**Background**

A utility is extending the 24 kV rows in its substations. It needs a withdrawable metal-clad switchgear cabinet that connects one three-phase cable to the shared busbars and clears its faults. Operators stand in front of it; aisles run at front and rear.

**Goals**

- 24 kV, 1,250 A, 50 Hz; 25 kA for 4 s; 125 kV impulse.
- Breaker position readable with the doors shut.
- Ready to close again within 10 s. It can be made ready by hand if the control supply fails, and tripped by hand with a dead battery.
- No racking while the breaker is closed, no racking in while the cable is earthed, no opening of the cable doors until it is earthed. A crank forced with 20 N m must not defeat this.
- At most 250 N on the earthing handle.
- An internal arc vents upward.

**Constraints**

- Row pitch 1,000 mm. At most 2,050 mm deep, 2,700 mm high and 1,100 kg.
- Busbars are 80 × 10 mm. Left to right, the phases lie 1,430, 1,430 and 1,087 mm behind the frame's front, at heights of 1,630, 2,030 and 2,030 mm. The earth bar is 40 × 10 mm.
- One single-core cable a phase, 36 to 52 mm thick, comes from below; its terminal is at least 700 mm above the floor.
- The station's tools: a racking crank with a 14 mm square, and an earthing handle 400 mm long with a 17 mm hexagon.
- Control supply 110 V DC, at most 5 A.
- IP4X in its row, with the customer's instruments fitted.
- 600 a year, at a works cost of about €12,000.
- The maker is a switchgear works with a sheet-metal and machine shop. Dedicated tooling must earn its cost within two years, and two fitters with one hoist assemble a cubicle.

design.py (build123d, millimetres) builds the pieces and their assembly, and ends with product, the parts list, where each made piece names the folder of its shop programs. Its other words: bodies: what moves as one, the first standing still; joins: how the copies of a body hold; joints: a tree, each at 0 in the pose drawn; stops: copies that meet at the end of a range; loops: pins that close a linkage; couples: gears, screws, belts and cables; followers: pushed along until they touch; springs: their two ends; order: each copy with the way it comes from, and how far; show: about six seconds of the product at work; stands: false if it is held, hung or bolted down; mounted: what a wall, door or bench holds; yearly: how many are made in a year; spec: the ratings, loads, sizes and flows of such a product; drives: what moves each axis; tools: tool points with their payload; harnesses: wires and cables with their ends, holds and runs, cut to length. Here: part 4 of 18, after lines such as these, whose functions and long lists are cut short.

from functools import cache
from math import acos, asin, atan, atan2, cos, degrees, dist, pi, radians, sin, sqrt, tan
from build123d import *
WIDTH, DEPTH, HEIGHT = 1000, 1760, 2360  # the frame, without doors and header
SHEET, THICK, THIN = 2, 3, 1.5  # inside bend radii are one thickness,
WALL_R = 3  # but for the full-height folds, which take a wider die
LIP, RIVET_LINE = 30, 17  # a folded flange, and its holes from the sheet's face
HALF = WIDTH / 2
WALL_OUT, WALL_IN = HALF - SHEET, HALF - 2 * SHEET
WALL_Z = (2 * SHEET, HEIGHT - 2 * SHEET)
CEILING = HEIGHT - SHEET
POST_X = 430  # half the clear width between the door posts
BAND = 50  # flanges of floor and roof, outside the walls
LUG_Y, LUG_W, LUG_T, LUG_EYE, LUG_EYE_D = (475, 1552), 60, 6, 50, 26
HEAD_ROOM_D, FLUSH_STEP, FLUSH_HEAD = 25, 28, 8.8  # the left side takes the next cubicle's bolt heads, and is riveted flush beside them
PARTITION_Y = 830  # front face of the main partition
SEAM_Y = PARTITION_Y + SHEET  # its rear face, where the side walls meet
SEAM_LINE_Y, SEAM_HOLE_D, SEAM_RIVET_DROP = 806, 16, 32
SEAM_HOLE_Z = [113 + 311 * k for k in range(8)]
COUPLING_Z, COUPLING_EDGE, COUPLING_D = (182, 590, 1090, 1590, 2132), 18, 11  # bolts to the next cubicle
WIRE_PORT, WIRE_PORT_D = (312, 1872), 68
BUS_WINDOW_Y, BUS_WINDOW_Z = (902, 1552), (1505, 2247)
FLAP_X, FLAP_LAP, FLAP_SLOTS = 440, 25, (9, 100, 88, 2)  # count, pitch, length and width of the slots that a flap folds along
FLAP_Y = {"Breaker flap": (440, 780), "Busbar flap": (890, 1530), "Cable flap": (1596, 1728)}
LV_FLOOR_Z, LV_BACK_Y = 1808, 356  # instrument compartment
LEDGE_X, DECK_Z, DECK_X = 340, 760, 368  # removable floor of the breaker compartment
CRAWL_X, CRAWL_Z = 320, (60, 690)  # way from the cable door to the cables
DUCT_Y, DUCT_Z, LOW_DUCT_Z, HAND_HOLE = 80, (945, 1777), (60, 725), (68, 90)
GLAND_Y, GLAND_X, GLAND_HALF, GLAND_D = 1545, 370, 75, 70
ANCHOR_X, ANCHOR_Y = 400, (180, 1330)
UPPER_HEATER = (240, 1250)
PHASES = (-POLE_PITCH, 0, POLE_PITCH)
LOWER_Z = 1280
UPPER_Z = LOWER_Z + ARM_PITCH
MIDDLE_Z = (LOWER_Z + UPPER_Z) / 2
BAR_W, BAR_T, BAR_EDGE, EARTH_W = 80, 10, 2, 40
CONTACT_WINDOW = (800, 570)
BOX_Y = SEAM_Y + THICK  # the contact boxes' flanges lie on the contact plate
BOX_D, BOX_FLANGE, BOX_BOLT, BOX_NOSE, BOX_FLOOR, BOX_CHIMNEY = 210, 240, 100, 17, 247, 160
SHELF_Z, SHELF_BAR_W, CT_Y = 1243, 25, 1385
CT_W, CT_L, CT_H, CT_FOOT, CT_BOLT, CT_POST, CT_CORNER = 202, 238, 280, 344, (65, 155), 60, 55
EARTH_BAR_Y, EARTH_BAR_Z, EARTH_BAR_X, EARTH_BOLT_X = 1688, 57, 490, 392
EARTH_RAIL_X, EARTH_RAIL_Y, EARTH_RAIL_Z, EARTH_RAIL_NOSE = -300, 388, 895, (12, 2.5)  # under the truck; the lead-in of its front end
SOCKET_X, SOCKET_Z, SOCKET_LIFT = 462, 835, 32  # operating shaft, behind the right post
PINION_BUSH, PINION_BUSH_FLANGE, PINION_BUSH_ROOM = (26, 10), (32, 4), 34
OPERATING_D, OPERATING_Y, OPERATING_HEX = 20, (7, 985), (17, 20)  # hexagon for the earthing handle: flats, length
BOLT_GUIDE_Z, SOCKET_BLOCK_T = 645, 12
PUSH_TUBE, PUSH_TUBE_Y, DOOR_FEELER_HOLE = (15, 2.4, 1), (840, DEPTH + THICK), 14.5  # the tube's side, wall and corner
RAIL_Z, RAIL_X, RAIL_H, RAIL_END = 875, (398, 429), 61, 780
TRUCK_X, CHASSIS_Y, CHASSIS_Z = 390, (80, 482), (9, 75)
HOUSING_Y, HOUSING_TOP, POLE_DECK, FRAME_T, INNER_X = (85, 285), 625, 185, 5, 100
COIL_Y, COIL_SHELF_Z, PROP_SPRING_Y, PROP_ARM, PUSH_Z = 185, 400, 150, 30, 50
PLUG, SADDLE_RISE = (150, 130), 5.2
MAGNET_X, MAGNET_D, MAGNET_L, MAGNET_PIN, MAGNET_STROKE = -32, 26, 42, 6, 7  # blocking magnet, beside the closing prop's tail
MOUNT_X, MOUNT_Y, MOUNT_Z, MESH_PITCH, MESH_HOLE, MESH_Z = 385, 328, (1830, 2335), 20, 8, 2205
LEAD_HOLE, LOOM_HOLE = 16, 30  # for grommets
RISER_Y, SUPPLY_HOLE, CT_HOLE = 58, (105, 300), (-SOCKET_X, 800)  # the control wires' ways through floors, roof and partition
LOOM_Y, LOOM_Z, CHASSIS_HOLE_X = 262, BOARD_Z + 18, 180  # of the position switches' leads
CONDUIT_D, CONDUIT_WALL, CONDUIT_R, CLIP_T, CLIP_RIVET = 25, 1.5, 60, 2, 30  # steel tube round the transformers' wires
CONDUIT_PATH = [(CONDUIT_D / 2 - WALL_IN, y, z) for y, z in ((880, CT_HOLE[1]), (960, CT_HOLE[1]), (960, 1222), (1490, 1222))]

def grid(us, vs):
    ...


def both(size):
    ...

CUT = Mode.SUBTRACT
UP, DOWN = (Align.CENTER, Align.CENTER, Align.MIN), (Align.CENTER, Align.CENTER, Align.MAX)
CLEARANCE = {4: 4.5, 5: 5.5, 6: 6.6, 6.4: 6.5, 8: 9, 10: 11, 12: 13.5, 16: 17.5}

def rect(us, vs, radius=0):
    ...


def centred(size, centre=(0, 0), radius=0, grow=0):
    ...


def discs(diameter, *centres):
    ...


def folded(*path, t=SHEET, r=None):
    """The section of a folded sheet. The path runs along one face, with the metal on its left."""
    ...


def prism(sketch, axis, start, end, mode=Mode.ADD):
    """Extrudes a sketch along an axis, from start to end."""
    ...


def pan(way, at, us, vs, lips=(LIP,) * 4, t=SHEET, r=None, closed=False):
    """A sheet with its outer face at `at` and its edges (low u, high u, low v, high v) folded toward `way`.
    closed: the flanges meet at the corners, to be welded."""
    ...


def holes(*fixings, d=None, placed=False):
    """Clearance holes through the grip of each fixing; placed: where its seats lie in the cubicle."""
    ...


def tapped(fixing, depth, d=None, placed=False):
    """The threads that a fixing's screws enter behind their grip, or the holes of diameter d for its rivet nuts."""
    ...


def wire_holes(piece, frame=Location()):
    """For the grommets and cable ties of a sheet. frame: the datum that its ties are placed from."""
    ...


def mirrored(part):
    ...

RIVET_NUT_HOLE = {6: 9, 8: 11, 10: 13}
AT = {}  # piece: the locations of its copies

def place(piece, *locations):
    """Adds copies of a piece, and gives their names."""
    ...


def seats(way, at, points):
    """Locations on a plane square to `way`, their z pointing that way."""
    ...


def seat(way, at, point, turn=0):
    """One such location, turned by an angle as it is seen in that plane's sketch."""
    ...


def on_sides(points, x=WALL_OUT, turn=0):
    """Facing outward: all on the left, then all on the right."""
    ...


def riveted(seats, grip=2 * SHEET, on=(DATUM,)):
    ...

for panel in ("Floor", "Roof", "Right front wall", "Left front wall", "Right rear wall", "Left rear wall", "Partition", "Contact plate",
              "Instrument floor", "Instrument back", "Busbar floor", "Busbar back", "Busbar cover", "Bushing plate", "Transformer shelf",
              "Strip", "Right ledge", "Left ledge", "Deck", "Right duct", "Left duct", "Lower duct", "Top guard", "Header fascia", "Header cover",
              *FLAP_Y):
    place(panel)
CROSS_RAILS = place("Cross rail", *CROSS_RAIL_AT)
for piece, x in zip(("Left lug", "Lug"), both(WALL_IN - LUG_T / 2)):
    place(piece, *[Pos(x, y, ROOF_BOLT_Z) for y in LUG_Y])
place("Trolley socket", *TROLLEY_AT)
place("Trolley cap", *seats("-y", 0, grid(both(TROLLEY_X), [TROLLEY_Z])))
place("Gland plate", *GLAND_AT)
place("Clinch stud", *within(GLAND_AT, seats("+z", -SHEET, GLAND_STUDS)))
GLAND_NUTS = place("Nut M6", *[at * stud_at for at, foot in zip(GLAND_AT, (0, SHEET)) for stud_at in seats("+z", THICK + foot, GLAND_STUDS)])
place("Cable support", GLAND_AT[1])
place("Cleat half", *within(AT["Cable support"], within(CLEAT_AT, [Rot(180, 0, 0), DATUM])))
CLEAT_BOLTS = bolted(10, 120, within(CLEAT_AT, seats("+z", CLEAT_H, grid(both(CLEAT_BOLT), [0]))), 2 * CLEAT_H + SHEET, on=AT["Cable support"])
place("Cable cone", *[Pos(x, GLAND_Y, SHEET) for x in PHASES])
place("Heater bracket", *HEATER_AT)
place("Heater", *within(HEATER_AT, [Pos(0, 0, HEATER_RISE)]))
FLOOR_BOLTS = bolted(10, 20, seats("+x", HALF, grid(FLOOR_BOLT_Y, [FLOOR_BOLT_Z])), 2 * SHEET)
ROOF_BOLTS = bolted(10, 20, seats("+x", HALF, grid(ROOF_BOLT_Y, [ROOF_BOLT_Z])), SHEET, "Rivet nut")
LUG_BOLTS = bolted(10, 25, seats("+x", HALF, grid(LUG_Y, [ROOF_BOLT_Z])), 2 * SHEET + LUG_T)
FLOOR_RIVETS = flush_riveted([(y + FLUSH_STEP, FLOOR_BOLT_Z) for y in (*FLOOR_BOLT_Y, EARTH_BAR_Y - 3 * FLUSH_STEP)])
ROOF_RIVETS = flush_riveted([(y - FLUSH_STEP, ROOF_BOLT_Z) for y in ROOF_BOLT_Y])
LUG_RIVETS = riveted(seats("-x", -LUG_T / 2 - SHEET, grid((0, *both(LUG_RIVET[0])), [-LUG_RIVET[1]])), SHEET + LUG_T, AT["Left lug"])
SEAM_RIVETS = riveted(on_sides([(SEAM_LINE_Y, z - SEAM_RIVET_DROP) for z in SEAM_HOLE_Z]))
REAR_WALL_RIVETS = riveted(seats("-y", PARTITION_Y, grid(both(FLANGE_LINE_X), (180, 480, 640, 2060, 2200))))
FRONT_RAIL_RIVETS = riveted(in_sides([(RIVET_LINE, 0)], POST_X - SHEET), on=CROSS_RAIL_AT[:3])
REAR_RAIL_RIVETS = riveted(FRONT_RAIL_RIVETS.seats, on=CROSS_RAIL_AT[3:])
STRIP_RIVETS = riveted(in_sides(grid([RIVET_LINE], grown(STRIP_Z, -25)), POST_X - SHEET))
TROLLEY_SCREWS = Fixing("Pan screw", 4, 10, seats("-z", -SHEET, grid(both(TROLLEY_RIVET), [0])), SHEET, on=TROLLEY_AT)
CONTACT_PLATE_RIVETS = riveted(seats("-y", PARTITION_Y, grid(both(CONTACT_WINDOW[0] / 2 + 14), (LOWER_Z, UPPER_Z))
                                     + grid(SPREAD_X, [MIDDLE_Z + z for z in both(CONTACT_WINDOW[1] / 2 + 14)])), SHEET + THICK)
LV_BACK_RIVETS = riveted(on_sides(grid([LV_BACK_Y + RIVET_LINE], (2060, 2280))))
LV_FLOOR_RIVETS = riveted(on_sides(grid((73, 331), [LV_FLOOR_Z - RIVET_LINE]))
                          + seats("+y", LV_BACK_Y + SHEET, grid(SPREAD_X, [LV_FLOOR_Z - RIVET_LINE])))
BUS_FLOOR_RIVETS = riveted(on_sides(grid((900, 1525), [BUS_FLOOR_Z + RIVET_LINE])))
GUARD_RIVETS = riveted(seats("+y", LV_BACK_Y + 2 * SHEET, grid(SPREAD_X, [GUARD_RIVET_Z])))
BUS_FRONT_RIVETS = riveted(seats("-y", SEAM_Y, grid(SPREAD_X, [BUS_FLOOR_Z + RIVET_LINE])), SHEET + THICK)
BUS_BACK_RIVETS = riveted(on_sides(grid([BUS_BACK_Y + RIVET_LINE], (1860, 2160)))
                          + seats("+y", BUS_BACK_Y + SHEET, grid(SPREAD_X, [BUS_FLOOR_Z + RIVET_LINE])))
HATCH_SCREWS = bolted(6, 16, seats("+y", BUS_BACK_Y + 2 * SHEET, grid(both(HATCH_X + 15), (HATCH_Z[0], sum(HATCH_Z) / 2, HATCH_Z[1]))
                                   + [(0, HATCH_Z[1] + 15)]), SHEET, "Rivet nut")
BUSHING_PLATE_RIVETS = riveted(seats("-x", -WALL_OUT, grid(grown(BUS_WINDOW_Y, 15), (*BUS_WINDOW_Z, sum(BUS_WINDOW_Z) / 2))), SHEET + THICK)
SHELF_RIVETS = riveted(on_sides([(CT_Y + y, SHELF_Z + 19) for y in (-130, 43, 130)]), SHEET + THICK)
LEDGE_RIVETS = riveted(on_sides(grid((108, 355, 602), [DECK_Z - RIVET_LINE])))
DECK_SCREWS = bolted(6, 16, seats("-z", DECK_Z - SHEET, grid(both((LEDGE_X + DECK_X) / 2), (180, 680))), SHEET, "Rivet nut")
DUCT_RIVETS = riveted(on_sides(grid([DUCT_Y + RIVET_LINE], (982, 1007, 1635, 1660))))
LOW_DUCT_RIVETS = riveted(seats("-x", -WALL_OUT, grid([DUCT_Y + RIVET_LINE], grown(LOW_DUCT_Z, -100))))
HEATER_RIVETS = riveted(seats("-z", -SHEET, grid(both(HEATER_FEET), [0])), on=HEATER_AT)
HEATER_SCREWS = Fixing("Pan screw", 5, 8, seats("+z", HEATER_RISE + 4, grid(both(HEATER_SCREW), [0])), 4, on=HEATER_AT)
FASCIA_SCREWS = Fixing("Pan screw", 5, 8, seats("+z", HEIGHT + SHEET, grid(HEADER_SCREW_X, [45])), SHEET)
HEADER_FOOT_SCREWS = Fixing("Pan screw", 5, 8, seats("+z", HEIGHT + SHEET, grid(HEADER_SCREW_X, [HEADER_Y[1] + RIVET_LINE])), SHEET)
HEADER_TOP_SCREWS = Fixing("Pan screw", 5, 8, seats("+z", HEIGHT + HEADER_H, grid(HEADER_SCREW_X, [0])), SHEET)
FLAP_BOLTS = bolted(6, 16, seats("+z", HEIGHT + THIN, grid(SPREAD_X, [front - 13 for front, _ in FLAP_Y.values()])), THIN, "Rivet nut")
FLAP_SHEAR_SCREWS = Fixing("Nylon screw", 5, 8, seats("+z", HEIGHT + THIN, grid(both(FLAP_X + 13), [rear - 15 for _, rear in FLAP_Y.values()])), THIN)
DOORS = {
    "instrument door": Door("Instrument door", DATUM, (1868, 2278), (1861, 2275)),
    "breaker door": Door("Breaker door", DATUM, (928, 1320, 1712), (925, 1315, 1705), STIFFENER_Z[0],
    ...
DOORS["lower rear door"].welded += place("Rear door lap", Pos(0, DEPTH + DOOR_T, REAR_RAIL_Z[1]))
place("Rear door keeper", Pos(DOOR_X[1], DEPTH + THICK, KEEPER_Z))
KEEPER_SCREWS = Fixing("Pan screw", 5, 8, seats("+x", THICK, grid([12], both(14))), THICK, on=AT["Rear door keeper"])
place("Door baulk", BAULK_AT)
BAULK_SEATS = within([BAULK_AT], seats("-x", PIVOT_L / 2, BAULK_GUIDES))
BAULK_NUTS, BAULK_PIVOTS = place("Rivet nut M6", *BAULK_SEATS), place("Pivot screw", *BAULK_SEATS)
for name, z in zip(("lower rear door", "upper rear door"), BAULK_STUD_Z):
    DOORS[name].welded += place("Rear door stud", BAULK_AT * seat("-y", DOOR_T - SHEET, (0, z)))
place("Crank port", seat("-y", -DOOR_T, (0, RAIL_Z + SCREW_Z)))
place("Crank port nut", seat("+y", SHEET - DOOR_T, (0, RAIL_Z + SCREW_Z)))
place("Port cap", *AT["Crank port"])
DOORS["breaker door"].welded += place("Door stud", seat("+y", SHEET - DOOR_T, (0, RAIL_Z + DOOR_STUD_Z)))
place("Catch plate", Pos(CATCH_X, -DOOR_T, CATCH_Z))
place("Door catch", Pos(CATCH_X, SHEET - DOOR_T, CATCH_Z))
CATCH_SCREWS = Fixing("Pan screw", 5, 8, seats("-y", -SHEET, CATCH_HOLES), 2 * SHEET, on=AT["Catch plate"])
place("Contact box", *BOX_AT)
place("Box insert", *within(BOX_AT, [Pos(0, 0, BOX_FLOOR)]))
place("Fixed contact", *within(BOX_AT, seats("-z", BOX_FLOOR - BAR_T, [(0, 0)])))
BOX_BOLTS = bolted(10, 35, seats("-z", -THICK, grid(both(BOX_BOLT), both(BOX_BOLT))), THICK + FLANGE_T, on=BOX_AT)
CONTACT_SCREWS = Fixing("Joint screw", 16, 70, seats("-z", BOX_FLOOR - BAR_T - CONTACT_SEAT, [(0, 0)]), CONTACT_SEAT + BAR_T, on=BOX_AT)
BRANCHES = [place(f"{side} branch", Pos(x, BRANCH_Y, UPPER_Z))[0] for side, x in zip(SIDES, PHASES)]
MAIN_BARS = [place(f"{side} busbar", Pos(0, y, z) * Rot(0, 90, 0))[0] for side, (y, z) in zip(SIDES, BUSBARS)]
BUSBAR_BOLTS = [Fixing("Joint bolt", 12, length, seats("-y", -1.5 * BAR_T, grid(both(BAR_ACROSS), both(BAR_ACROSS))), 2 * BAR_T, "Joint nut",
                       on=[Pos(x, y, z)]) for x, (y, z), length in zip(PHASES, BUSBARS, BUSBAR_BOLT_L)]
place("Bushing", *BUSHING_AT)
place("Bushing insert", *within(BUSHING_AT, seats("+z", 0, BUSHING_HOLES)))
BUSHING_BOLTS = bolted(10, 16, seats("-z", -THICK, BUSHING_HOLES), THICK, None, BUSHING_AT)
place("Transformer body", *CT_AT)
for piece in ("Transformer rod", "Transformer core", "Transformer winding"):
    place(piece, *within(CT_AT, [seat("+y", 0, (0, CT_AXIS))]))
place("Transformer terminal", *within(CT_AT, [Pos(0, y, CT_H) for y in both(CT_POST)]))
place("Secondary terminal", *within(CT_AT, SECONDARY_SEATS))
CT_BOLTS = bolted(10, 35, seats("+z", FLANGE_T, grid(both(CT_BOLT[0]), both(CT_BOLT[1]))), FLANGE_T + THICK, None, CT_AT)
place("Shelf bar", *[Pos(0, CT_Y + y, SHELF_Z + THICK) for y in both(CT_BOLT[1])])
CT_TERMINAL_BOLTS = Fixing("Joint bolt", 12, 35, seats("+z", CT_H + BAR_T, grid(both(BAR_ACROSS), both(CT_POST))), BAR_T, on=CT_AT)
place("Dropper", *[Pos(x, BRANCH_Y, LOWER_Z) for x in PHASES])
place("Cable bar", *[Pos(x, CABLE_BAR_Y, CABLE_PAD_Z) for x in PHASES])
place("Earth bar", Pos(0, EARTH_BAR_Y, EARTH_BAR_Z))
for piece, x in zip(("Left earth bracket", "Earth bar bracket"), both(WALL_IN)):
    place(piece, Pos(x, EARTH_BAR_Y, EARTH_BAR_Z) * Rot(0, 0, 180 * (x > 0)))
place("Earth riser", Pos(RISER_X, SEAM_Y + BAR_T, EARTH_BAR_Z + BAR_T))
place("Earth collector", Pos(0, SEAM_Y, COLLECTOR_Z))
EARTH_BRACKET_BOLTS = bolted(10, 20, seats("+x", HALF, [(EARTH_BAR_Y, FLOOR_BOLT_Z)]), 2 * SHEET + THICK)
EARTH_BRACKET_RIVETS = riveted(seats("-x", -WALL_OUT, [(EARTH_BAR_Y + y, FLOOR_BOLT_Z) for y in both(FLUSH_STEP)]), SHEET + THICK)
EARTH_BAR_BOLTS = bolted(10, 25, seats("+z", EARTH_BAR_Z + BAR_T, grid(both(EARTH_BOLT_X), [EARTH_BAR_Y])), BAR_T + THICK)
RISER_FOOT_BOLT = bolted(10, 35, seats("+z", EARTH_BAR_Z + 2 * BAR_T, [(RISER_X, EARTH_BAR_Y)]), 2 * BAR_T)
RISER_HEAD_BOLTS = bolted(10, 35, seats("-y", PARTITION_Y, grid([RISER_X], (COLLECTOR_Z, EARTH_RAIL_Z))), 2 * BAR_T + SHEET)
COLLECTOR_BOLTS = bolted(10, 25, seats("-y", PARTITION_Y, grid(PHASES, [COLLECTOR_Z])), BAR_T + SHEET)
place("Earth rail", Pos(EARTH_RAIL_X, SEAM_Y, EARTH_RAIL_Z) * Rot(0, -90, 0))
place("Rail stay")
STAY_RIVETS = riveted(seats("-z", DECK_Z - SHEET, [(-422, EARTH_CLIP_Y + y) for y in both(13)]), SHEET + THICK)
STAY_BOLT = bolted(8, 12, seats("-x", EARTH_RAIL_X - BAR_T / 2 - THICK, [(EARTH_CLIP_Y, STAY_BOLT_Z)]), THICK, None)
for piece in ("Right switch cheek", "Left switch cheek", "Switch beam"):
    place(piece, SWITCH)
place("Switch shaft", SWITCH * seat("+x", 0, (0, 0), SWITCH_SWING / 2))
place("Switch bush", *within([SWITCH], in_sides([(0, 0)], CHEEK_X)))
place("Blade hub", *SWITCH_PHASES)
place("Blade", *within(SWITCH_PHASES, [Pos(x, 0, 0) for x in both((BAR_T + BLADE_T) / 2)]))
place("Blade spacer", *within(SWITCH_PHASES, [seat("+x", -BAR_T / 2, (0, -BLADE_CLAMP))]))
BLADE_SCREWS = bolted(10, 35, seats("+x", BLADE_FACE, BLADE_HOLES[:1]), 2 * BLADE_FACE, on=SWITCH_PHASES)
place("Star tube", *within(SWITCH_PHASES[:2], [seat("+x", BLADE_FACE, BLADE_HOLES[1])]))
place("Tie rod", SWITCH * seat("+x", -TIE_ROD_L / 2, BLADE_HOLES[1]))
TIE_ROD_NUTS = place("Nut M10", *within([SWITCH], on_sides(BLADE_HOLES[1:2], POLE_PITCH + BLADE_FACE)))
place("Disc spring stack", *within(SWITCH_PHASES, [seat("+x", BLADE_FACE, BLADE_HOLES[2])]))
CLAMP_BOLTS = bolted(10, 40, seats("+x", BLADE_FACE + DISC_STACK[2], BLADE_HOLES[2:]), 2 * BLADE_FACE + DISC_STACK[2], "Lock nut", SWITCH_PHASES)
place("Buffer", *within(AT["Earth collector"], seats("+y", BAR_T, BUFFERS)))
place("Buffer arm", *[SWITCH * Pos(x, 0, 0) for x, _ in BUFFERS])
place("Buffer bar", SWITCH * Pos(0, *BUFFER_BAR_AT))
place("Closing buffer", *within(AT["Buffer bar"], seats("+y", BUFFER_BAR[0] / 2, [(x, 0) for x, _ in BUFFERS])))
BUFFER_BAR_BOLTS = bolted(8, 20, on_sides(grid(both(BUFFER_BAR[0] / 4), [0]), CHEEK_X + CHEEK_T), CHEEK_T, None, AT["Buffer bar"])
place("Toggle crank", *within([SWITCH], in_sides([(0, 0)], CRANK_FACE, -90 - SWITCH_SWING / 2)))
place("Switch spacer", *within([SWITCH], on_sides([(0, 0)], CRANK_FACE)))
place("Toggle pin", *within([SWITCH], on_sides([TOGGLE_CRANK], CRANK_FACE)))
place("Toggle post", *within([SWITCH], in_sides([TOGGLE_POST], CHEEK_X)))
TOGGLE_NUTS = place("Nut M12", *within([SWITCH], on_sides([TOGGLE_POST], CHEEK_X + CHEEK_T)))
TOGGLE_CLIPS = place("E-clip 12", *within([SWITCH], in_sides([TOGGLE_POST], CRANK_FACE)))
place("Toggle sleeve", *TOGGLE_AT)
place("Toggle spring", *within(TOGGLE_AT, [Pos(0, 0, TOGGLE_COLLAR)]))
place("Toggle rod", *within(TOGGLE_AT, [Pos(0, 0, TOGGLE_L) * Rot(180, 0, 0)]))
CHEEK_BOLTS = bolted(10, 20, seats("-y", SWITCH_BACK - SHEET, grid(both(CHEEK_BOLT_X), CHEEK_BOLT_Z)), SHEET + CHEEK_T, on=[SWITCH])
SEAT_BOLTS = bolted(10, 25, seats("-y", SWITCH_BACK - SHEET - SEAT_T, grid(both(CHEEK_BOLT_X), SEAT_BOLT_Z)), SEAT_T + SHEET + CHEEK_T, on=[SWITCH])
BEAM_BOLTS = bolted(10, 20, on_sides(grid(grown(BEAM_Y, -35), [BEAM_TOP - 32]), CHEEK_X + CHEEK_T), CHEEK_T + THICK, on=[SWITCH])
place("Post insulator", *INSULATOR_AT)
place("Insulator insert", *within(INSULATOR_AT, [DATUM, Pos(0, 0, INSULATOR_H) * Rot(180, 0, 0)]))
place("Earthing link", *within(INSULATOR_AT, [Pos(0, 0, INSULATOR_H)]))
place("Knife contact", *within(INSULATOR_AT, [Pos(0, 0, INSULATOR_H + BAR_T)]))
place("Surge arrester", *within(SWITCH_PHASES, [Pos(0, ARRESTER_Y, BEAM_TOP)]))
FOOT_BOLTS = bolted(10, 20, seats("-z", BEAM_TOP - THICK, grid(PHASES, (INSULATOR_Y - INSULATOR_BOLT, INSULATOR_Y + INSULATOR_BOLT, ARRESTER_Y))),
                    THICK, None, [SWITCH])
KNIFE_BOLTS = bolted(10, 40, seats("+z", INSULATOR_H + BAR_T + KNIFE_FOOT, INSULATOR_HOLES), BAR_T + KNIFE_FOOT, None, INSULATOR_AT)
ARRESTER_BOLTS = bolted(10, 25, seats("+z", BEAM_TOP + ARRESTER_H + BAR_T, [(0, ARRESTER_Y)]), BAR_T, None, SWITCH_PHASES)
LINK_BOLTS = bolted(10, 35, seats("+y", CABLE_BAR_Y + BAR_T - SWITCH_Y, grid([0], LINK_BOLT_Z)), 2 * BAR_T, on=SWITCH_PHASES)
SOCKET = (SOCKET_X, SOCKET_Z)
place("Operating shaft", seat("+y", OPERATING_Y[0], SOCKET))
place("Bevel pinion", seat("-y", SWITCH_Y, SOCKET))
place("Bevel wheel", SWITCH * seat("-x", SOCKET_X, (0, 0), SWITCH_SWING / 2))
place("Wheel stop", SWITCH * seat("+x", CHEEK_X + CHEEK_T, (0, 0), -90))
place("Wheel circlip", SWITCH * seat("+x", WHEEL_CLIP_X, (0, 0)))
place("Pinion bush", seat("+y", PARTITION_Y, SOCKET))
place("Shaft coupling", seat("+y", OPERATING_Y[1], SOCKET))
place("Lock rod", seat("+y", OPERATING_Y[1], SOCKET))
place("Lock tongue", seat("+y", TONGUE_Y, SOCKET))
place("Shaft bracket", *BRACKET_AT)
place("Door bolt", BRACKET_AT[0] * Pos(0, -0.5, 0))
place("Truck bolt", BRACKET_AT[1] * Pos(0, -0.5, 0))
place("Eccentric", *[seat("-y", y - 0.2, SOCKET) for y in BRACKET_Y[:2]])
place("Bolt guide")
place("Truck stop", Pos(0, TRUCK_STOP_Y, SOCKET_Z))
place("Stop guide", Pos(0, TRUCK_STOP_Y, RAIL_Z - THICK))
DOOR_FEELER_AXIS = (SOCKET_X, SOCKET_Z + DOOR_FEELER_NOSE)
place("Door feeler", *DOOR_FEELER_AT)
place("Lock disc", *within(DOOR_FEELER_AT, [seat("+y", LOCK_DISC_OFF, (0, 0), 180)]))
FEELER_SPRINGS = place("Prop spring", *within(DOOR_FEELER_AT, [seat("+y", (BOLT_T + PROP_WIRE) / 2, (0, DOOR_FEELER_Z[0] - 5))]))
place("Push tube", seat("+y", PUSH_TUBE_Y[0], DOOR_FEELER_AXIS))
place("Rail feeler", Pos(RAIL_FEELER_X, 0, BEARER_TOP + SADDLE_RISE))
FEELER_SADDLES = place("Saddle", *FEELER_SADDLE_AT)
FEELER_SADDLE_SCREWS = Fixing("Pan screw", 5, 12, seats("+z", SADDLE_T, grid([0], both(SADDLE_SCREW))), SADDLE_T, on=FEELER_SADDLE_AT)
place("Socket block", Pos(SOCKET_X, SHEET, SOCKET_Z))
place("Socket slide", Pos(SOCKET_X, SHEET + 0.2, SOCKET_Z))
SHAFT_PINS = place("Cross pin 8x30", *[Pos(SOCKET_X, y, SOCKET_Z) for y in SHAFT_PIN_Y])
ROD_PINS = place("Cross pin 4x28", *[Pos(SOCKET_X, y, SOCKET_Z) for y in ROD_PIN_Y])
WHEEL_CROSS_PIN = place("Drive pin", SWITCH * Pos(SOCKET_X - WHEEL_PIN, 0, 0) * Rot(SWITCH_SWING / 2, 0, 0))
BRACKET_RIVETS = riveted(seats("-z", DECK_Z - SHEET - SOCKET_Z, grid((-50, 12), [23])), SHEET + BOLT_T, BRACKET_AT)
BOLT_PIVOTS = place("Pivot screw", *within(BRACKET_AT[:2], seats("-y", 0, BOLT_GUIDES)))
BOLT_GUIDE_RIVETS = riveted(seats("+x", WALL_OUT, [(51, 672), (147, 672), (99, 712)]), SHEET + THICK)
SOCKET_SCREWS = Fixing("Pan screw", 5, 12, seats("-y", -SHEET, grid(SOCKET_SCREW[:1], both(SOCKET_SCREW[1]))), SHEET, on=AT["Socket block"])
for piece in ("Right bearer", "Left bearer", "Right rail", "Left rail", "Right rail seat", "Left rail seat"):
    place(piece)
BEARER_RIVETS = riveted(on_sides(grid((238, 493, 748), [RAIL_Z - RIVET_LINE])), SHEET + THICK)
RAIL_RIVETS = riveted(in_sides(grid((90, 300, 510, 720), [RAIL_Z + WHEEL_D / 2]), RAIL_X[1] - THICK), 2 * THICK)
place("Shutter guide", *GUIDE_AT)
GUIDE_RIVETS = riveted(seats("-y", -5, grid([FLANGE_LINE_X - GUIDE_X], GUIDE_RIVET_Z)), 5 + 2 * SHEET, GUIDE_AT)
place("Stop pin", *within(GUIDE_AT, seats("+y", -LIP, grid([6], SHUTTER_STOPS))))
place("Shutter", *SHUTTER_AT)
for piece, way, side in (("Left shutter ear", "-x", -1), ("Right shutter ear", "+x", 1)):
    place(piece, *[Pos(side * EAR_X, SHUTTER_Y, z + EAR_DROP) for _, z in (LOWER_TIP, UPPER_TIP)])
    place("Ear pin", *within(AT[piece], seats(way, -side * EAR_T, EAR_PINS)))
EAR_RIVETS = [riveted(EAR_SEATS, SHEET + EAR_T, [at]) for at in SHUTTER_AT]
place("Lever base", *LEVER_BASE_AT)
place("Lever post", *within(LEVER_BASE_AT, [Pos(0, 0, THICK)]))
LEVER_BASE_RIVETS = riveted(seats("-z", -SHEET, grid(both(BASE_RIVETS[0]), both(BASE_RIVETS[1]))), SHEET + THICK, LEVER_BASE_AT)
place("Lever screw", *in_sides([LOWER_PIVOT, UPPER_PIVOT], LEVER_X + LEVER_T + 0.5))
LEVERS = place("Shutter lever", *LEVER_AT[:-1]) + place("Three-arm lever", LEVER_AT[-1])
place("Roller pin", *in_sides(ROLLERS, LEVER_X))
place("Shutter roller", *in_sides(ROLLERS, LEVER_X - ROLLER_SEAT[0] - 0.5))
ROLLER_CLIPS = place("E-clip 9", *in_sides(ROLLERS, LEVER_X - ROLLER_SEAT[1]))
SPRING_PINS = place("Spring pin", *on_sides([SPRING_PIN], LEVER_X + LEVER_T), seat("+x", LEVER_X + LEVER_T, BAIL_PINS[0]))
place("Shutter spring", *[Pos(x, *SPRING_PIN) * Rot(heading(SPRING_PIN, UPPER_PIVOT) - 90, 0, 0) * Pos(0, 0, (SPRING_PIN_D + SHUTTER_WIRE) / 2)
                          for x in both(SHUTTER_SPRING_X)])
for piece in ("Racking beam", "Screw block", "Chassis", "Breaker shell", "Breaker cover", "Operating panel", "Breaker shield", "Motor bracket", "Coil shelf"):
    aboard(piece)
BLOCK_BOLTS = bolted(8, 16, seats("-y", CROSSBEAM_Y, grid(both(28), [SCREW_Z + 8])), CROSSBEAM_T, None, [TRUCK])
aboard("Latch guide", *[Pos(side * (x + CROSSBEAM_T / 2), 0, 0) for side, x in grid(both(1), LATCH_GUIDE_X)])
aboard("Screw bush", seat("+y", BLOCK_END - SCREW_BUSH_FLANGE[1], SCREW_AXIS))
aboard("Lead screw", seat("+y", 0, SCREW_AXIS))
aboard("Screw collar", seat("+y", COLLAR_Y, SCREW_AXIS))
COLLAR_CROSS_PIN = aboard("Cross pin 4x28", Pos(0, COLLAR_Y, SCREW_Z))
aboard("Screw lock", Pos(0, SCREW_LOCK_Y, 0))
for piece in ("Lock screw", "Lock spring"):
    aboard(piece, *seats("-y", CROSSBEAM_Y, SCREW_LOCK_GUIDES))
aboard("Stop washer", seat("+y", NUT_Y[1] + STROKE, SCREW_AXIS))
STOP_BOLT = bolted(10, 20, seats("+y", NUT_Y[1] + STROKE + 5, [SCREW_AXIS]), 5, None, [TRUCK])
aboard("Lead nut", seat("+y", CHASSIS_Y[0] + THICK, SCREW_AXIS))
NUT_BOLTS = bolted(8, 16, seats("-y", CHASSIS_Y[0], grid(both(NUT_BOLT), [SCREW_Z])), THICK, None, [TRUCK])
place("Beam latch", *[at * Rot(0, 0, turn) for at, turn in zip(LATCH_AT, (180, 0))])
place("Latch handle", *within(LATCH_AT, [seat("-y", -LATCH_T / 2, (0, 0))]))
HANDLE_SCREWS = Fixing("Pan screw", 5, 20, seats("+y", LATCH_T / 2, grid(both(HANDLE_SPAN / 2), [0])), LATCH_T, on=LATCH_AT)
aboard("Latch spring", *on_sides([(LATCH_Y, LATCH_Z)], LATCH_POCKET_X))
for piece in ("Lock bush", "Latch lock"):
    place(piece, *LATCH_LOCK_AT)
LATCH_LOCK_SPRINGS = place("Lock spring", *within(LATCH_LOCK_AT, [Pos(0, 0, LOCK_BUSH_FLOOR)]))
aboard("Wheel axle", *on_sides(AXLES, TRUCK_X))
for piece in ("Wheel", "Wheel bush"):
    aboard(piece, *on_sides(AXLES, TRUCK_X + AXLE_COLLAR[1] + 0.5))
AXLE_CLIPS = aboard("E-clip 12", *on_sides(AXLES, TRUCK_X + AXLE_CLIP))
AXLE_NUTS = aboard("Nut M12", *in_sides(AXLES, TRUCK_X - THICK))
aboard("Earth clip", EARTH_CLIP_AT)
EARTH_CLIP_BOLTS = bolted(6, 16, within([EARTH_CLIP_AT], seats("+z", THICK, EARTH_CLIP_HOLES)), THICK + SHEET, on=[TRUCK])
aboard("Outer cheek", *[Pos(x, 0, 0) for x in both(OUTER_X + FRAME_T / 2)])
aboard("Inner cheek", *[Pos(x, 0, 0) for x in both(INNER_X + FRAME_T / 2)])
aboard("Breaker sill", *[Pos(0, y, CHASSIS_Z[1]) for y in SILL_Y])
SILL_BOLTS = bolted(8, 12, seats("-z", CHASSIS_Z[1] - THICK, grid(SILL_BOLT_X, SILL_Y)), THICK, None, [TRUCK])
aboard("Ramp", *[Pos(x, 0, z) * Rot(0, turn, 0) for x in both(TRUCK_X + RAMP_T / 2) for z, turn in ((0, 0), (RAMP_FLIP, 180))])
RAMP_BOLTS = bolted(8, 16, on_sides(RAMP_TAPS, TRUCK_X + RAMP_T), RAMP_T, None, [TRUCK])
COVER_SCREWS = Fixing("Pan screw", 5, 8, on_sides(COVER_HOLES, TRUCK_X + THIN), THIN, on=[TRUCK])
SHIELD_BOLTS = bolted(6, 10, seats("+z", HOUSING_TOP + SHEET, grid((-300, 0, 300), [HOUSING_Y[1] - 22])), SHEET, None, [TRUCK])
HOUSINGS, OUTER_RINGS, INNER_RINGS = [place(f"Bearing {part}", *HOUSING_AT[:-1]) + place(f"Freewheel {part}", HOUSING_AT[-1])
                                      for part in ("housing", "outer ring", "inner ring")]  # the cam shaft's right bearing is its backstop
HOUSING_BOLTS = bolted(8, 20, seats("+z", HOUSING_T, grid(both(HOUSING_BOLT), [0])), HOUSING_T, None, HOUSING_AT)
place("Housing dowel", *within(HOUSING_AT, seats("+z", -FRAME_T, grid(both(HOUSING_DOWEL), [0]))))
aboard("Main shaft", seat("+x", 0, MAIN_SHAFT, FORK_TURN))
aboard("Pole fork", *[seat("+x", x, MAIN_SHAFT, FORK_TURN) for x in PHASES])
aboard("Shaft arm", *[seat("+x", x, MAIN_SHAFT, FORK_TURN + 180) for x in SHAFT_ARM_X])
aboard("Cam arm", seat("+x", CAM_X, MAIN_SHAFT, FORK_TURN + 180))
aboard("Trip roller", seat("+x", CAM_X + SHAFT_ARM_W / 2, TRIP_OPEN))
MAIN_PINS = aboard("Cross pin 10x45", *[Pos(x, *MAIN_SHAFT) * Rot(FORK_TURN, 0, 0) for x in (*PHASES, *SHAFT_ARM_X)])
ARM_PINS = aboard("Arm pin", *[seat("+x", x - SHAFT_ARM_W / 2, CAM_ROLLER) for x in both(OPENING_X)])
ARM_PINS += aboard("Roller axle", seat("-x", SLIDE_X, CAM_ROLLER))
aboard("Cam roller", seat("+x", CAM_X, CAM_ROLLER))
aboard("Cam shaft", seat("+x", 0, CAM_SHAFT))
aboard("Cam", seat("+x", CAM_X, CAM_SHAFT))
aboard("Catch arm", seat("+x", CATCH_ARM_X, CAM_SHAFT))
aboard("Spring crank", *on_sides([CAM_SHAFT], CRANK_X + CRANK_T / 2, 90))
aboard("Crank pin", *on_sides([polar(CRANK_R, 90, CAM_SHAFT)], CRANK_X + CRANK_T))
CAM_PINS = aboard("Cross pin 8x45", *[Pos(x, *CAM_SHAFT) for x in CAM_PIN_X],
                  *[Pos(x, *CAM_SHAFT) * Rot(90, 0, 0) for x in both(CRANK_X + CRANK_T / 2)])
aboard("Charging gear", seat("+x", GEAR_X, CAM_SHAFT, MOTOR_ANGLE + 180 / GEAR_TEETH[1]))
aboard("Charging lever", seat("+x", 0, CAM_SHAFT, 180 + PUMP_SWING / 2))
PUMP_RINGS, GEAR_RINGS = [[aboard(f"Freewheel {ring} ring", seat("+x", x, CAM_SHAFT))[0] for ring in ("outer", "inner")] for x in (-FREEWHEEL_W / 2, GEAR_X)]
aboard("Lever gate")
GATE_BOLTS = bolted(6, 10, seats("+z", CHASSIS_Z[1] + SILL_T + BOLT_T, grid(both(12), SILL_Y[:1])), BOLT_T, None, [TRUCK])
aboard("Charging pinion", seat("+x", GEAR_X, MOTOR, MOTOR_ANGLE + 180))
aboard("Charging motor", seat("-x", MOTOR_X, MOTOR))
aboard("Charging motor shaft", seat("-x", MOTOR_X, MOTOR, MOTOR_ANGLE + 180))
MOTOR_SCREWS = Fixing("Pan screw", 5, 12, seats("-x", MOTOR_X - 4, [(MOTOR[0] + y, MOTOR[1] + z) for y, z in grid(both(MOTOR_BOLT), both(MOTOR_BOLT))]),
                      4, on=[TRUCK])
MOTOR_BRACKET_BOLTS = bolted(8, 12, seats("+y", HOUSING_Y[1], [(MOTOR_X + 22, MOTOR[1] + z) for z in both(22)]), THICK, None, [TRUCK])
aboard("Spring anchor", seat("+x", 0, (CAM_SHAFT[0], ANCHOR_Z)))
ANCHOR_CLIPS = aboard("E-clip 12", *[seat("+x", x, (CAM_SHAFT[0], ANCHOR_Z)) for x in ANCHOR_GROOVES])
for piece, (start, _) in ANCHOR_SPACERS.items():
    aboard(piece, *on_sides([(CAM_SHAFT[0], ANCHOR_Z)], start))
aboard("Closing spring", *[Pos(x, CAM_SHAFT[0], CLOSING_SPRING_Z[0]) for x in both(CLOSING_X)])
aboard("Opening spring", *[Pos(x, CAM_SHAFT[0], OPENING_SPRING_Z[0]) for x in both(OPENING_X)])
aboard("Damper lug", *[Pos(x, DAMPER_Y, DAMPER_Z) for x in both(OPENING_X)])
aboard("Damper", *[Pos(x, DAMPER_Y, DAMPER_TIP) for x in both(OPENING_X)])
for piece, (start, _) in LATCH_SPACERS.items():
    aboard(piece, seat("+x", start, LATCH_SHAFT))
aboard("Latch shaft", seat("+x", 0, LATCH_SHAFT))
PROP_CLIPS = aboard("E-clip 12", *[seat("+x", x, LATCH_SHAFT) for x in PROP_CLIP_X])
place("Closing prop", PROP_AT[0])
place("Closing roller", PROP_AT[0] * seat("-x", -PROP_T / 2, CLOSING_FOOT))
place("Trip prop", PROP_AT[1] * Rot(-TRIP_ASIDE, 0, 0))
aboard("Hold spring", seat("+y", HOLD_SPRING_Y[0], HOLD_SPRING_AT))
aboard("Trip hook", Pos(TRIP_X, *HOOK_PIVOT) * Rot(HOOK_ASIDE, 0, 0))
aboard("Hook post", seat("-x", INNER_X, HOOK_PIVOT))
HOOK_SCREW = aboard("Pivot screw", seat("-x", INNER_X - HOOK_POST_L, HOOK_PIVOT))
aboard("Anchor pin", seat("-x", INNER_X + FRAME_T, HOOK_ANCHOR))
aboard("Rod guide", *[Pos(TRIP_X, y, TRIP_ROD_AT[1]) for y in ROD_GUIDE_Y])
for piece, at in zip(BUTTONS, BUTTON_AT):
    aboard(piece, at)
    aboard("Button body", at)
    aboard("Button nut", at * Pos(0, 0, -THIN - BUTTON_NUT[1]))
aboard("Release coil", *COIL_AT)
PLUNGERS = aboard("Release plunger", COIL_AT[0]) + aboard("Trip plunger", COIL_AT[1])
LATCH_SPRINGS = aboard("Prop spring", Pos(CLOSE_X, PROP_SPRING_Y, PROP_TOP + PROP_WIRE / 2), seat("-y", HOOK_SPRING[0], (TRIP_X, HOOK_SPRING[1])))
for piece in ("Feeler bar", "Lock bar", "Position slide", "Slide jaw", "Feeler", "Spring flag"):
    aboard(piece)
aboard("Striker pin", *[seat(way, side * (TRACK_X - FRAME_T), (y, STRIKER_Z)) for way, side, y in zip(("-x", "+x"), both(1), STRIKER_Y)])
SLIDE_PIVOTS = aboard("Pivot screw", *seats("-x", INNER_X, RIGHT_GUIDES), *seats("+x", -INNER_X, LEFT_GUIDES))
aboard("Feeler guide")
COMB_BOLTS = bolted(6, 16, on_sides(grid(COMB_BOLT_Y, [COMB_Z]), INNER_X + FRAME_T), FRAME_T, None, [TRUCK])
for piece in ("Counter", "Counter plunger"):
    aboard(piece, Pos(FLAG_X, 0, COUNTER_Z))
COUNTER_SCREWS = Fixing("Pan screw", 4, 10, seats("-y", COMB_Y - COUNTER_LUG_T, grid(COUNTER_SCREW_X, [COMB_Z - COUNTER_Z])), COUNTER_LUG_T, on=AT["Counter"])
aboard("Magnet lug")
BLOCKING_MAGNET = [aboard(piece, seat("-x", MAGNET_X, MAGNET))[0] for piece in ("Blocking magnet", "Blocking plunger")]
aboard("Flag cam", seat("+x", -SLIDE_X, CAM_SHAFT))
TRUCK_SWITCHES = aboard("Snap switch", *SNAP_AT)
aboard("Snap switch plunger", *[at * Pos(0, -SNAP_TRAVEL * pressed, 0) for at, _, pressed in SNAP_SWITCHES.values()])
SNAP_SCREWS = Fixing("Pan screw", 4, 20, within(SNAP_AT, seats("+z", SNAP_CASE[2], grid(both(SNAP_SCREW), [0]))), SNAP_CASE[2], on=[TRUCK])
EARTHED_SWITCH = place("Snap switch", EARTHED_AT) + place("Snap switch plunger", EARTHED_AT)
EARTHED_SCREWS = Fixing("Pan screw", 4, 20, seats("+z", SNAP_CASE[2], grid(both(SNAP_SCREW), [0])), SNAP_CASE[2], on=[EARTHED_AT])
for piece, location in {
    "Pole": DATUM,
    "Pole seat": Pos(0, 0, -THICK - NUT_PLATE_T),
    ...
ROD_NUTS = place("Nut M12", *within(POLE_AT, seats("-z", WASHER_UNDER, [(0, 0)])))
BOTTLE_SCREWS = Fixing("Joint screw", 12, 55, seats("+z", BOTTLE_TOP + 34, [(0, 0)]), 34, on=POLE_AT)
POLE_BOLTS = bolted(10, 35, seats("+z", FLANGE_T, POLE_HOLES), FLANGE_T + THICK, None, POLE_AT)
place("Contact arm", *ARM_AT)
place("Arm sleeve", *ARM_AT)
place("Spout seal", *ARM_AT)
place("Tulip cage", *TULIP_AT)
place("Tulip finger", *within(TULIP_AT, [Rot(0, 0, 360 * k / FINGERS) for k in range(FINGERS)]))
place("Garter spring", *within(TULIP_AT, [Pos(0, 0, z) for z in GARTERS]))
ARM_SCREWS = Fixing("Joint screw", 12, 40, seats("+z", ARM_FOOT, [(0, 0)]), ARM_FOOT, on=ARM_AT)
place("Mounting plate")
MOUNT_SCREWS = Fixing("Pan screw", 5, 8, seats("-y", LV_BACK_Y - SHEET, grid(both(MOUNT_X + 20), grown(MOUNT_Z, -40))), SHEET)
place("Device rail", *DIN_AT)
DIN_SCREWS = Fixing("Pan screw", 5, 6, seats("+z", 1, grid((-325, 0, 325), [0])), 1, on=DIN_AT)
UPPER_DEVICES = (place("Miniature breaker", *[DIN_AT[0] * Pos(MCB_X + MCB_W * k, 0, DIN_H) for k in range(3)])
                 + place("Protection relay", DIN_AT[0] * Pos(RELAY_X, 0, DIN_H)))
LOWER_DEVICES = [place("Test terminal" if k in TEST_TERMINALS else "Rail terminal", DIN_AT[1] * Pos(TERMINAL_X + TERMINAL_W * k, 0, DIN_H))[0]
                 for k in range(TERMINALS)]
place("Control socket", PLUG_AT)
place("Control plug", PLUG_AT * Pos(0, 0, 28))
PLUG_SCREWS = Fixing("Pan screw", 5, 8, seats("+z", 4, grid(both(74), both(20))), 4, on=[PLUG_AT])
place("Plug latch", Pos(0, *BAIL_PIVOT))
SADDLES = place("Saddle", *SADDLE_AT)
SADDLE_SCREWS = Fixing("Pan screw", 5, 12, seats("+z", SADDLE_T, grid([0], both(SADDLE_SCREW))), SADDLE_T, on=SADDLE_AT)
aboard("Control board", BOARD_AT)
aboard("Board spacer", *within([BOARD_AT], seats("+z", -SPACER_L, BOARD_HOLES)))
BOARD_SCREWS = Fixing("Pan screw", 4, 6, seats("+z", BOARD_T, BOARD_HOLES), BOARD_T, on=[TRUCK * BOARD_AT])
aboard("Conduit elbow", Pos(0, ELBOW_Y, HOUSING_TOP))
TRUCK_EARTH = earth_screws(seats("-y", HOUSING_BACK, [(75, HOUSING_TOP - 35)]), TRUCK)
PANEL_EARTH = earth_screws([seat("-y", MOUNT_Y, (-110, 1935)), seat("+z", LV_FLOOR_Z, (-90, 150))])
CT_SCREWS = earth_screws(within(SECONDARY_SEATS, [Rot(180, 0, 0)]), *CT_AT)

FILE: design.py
GROMMETS_IN = {  # sheet: the hole, its thickness, and the seats of the heads
    "Roof-1": (LOOM_HOLE, SHEET, seats("+z", HEIGHT, [SUPPLY_HOLE])),
    "Instrument floor-1": (LOOM_HOLE, SHEET, seats("+z", LV_FLOOR_Z, [(-SOCKET_X, RISER_Y)])),
    "Left bearer-1": (LOOM_HOLE, THICK, seats("+z", RAIL_Z + THICK, [(-SOCKET_X, RISER_Y)])),
    "Left ledge-1": (LOOM_HOLE, SHEET, seats("+z", DECK_Z, [(-SOCKET_X, RISER_Y)])),
    "Partition-1": (LOOM_HOLE, SHEET, seats("-y", PARTITION_Y, [CT_HOLE])),
    "Left duct-1": (LEAD_HOLE, SHEET, seats("+y", DUCT_Y + SHEET, [(-SOCKET_X, UPPER_HEATER[1] - 130)])),
    "Coil shelf-1": (LEAD_HOLE, FRAME_T, seats("+z", RAIL_Z + COIL_SHELF_Z + FRAME_T, [(0, LOOM_Y), (MAGNET_X - 30, COIL_Y + 10)])),
    "Chassis-1": (LEAD_HOLE, THICK, seats("+z", RAIL_Z + CHASSIS_Z[1], grid(both(CHASSIS_HOLE_X), [LOOM_Y]))),
    "Inner cheek-1": (LEAD_HOLE, FRAME_T, seats("+x", -INNER_X, [(LOOM_Y, RAIL_Z + LOOM_Z)])),
    "Inner cheek-2": (LEAD_HOLE, FRAME_T, seats("-x", INNER_X, [(LOOM_Y, RAIL_Z + LOOM_Z)])),
}
GROMMET_OF = {sheet: place(f"Grommet {hole}x{grip}", *heads) for sheet, (hole, grip, heads) in GROMMETS_IN.items()}
TIES = {  # sheet: seats between two holes for a cable tie, their x along the wires
    "Roof": seats("+z", HEIGHT, grid((-350, -30), [SUPPLY_HOLE[1]])),
    "Mounting plate": seats("-y", MOUNT_Y, [(-150, 1985), (10, 1940)]),
    "Instrument floor": [seat("+z", LV_FLOOR_Z, at, turn) for at, turn in (((-370, 180), 45), ((0, 190), 0))],
    "Left duct": [seat("-y", DUCT_Y, (-SOCKET_X, z), 90) for z in (1690, 1440)],
    "Left ledge": [seat("+z", DECK_Z, (-SOCKET_X, y), 90) for y in (230, 680)],
    "Bolt guide": [seat("+z", BOLT_GUIDE_Z + THICK, (400, 125), 45)],
    "Transformer shelf": seats("+y", CT_Y + CT_FOOT / 2 + 10, [(x - 90, SHELF_Z + 22) for x in PHASES]),
    "Chassis": [seat("-z", CHASSIS_Z[1] - THICK, at, 90) for at in zip(both(CHASSIS_HOLE_X), (370, 190))],
    "Inner cheek": on_sides(grid([LOOM_Y], (450, 322, 240)), INNER_X + FRAME_T, 90),
}
TIE_MOUNTS = {"Floor-1": place("Tie mount", *seats("+z", SHEET, grid(both(350), [RISER_Y]))),
              "Right front wall-1": place("Tie mount", seat("-x", WALL_IN, (60, 330), 90))}
place("Conduit")
CLIP_AT = [seat("+x", -WALL_IN, (CONDUIT_PATH[1][1], 930), 90), seat("+x", -WALL_IN, (1400, CONDUIT_PATH[2][2]), 180)]
place("Conduit clip", *CLIP_AT)
CLIP_RIVETS = riveted(seats("-z", -SHEET, [(0, CLIP_RIVET)]), on=CLIP_AT)


def head_room(*fixings, d=HEAD_ROOM_D):
    """Holes in the left side for the heads of these bolts on the next cubicle's right side, so that the row stands at one width's pitch."""
    prism(discs(d, *[(at.position.Y, at.position.Z) for fixing in fixings for at in fixing.placed]), "x", -HALF, -WALL_IN, CUT)


def countersunk(*fixings):
    with Locations(*[at for fixing in fixings for at in fixing.placed]):
        CounterSinkHole(CLEARANCE[6.4] / 2, FLUSH_HEAD / 2, SHEET, counter_sink_angle=90)


def make_floor():
    with BuildPart() as floor:
        pan("+z", 0, both(HALF), (0, DEPTH), (BAND, BAND, 0, 0))
        prism(centred((2 * GLAND_X, 2 * GLAND_HALF), (0, GLAND_Y), 5), "z", 0, SHEET, CUT)
        prism(discs(14, *grid(both(ANCHOR_X), ANCHOR_Y)), "z", 0, SHEET, CUT)
        prism(discs(36, (-SOCKET_X, DUCT_Y / 2)), "z", 0, SHEET, CUT)  # control cables
        prism(discs(6, *[(stud_at.position.X, stud_at.position.Y) for stud_at in AT["Clinch stud"]]), "z", 0, SHEET, CUT)
        holes(FLOOR_BOLTS, EARTH_BRACKET_BOLTS)
        head_room(FLOOR_BOLTS, EARTH_BRACKET_BOLTS)
        head_room(EARTH_BRACKET_RIVETS, d=16)
        countersunk(FLOOR_RIVETS)
    return floor.part


def make_roof():
    with BuildPart() as roof:
        pan("-z", HEIGHT, both(HALF), (0, DEPTH), (BAND, BAND, 0, 0))
        for opening in FLAP_Y.values():
            prism(rect(both(FLAP_X), opening, 5), "z", CEILING, HEIGHT, CUT)
        for x, y in grid(both(WALL_IN), LUG_Y):  # the lugs' slots run through the fold
            prism(centred((2 * LUG_T + 2, LUG_W + 2), (x, y)), "z", HEIGHT - 5, HEIGHT, CUT)
        holes(ROOF_BOLTS, LUG_BOLTS)
        head_room(ROOF_BOLTS, LUG_BOLTS)
        countersunk(ROOF_RIVETS)
        tapped(FLAP_BOLTS, SHEET, RIVET_NUT_HOLE[6])
        for screws in (FASCIA_SCREWS, HEADER_FOOT_SCREWS, FLAP_SHEAR_SCREWS):
            tapped(screws, SHEET)
        wire_holes("Roof")
    return roof.part


def hinge_holes():
    for door in DOORS.values():
        holes(door.post_screws, placed=True)
        tapped(door.earth_screw, SHEET, placed=True)


def door_nut_holes():
    with Locations(*[at for door in DOORS.values() for at in door.nut_at]):
        Cylinder(RIVET_NUT_HOLE[8] / 2, SHEET, align=DOWN, mode=CUT)


@cache
def front_wall():
    """What both front walls share, drawn on the right. Two inward folds form the door post."""
    with BuildPart() as wall:
        prism(folded((POST_X, LIP), (POST_X, 0), (WALL_OUT, 0), (WALL_OUT, SEAM_Y), r=WALL_R), "z", *WALL_Z)
        prism(discs(WIRE_PORT_D, WIRE_PORT), "x", WALL_IN, WALL_OUT, CUT)
        prism(discs(SEAM_HOLE_D, *grid([SEAM_LINE_Y], SEAM_HOLE_Z)), "x", WALL_IN, WALL_OUT, CUT)
        prism(discs(COUPLING_D, *grid([COUPLING_EDGE], COUPLING_Z)), "x", WALL_IN, WALL_OUT, CUT)
        tapped(ROOF_BOLTS, SHEET, RIVET_NUT_HOLE[10])
        holes(FLOOR_BOLTS, LUG_BOLTS, SEAM_RIVETS, FRONT_RAIL_RIVETS, STRIP_RIVETS, LV_BACK_RIVETS, LV_FLOOR_RIVETS,
              LEDGE_RIVETS, DUCT_RIVETS, BEARER_RIVETS, LEVER_BASE_RIVETS, placed=True)
    return wall.part


def make_right_front_wall():
    with BuildPart() as wall:
        add(front_wall())
        prism(centred((26, SOCKET_LIFT + 2 * SHEET), (SOCKET_X, SOCKET_Z + SHEET / 2)), "y", 0, SHEET, CUT)  # for the earthing handle
        holes(BOLT_GUIDE_RIVETS, HEATER_RIVETS, SOCKET_SCREWS, placed=True)
        door_nut_holes()
        prism(discs(16, DOOR_FEELER_AXIS), "y", 0, SHEET, CUT)
    return wall.part


def make_left_front_wall():
    with BuildPart() as wall:
        add(mirrored(front_wall()))
        holes(LOW_DUCT_RIVETS, HEATER_RIVETS, FLOOR_RIVETS, ROOF_RIVETS, LUG_RIVETS, placed=True)
        head_room(FLOOR_BOLTS, ROOF_BOLTS, LUG_BOLTS)
        hinge_holes()
    return wall.part


@cache
def rear_wall():
    with BuildPart() as wall:
        prism(folded((WALL_OUT - LIP, SEAM_Y), (WALL_OUT, SEAM_Y), (WALL_OUT, DEPTH), (POST_X, DEPTH), (POST_X, DEPTH - LIP), r=WALL_R), "z", *WALL_Z)
        prism(rect(BUS_WINDOW_Y, BUS_WINDOW_Z, 10), "x", WALL_IN, WALL_OUT, CUT)
        prism(centred((EARTH_W, BAR_T), (EARTH_BAR_Y, EARTH_BAR_Z + 1.5 * BAR_T), 1, grow=1), "x", WALL_IN, WALL_OUT, CUT)  # earth link
        prism(discs(COUPLING_D, *grid([DEPTH - COUPLING_EDGE], COUPLING_Z)), "x", WALL_IN, WALL_OUT, CUT)
        tapped(ROOF_BOLTS, SHEET, RIVET_NUT_HOLE[10])
        holes(FLOOR_BOLTS, EARTH_BRACKET_BOLTS, LUG_BOLTS, REAR_WALL_RIVETS, REAR_RAIL_RIVETS, GUIDE_RIVETS,
              BUS_FLOOR_RIVETS, BUS_BACK_RIVETS, SHELF_RIVETS, placed=True)
    return wall.part


def make_right_rear_wall():
    with BuildPart() as wall:
        add(rear_wall())
        prism(discs(OPERATING_D + 1, SOCKET), "y", DEPTH - SHEET, DEPTH, CUT)
        prism(discs(PINION_BUSH_ROOM, SOCKET), "y", SEAM_Y, SEAM_Y + SHEET, CUT)
        with Locations(*BAULK_SEATS):
            Cylinder(RIVET_NUT_HOLE[6] / 2, SHEET, align=DOWN, mode=CUT)
        door_nut_holes()
        prism(centred(PUSH_TUBE[:1] * 2, DOOR_FEELER_AXIS, grow=0.5), "y", DEPTH - SHEET, DEPTH, CUT)
    return wall.part


def make_left_rear_wall():
    with BuildPart() as wall:
        add(mirrored(rear_wall()))
        prism(centred((40, 40), CT_HOLE, 5), "y", SEAM_Y, SEAM_Y + SHEET, CUT)  # clears the partition's grommet
        holes(BUSHING_PLATE_RIVETS, CLIP_RIVETS, FLOOR_RIVETS, EARTH_BRACKET_RIVETS, ROOF_RIVETS, LUG_RIVETS, placed=True)
        head_room(FLOOR_BOLTS, EARTH_BRACKET_BOLTS, ROOF_BOLTS, LUG_BOLTS)
        hinge_holes()
    return wall.part


def make_partition():
    with BuildPart() as partition:
        pan("-y", SEAM_Y, both(WALL_IN), (SHEET, CEILING), (45, 45, 0, 0), r=WALL_R)
        prism(centred(CONTACT_WINDOW, (0, MIDDLE_Z), 5), "y", PARTITION_Y, SEAM_Y, CUT)
        prism(rect(both(CRAWL_X), CRAWL_Z, 20), "y", PARTITION_Y, SEAM_Y, CUT)
        prism(discs(PINION_BUSH_ROOM, SOCKET), "y", PARTITION_Y, SEAM_Y, CUT)
        prism(centred((2 * BAR_T, EARTH_W), (EARTH_RAIL_X - BAR_T / 2, EARTH_RAIL_Z), 1, grow=1), "y", PARTITION_Y, SEAM_Y, CUT)
        prism(discs(SEAM_HOLE_D, *grid([SEAM_LINE_Y], SEAM_HOLE_Z)), "x", *both(WALL_IN), CUT)
        holes(SEAM_RIVETS, REAR_WALL_RIVETS, CONTACT_PLATE_RIVETS, GUIDE_RIVETS, CHEEK_BOLTS, SEAT_BOLTS, COLLECTOR_BOLTS, RISER_HEAD_BOLTS,
              placed=True)
        wire_holes("Partition")
        prism(discs(DOOR_FEELER_HOLE, DOOR_FEELER_AXIS), "y", PARTITION_Y, SEAM_Y, CUT)
    return partition.part


def make_contact_plate():
    """Non-magnetic, since each hole rings one phase."""
    with BuildPart() as plate:
        prism(centred(CONTACT_WINDOW, (0, MIDDLE_Z), 5, grow=28), "y", SEAM_Y, BOX_Y)
        prism(discs(BOX_D + 2, *grid(PHASES, (LOWER_Z, UPPER_Z))), "y", SEAM_Y, BOX_Y, CUT)
        holes(CONTACT_PLATE_RIVETS, BUS_FRONT_RIVETS, BOX_BOLTS, placed=True)
    return plate.part


def make_instrument_floor():
    with BuildPart() as floor:
        pan("-z", LV_FLOOR_Z, both(WALL_IN), (LIP + 1, LV_BACK_Y))
        prism(centred((120, 44), PLUG, 3), "z", LV_FLOOR_Z - SHEET, LV_FLOOR_Z, CUT)
        prism(discs(LOOM_HOLE, (SOCKET_X, RISER_Y)), "z", LV_FLOOR_Z - SHEET, LV_FLOOR_Z, CUT)  # over the spare duct
        wire_holes("Instrument floor")
        tapped(PANEL_EARTH, SHEET)
        holes(LV_FLOOR_RIVETS)
        tapped(PLUG_SCREWS, SHEET, placed=True)
        tapped(SADDLE_SCREWS, SHEET, placed=True)
    return floor.part
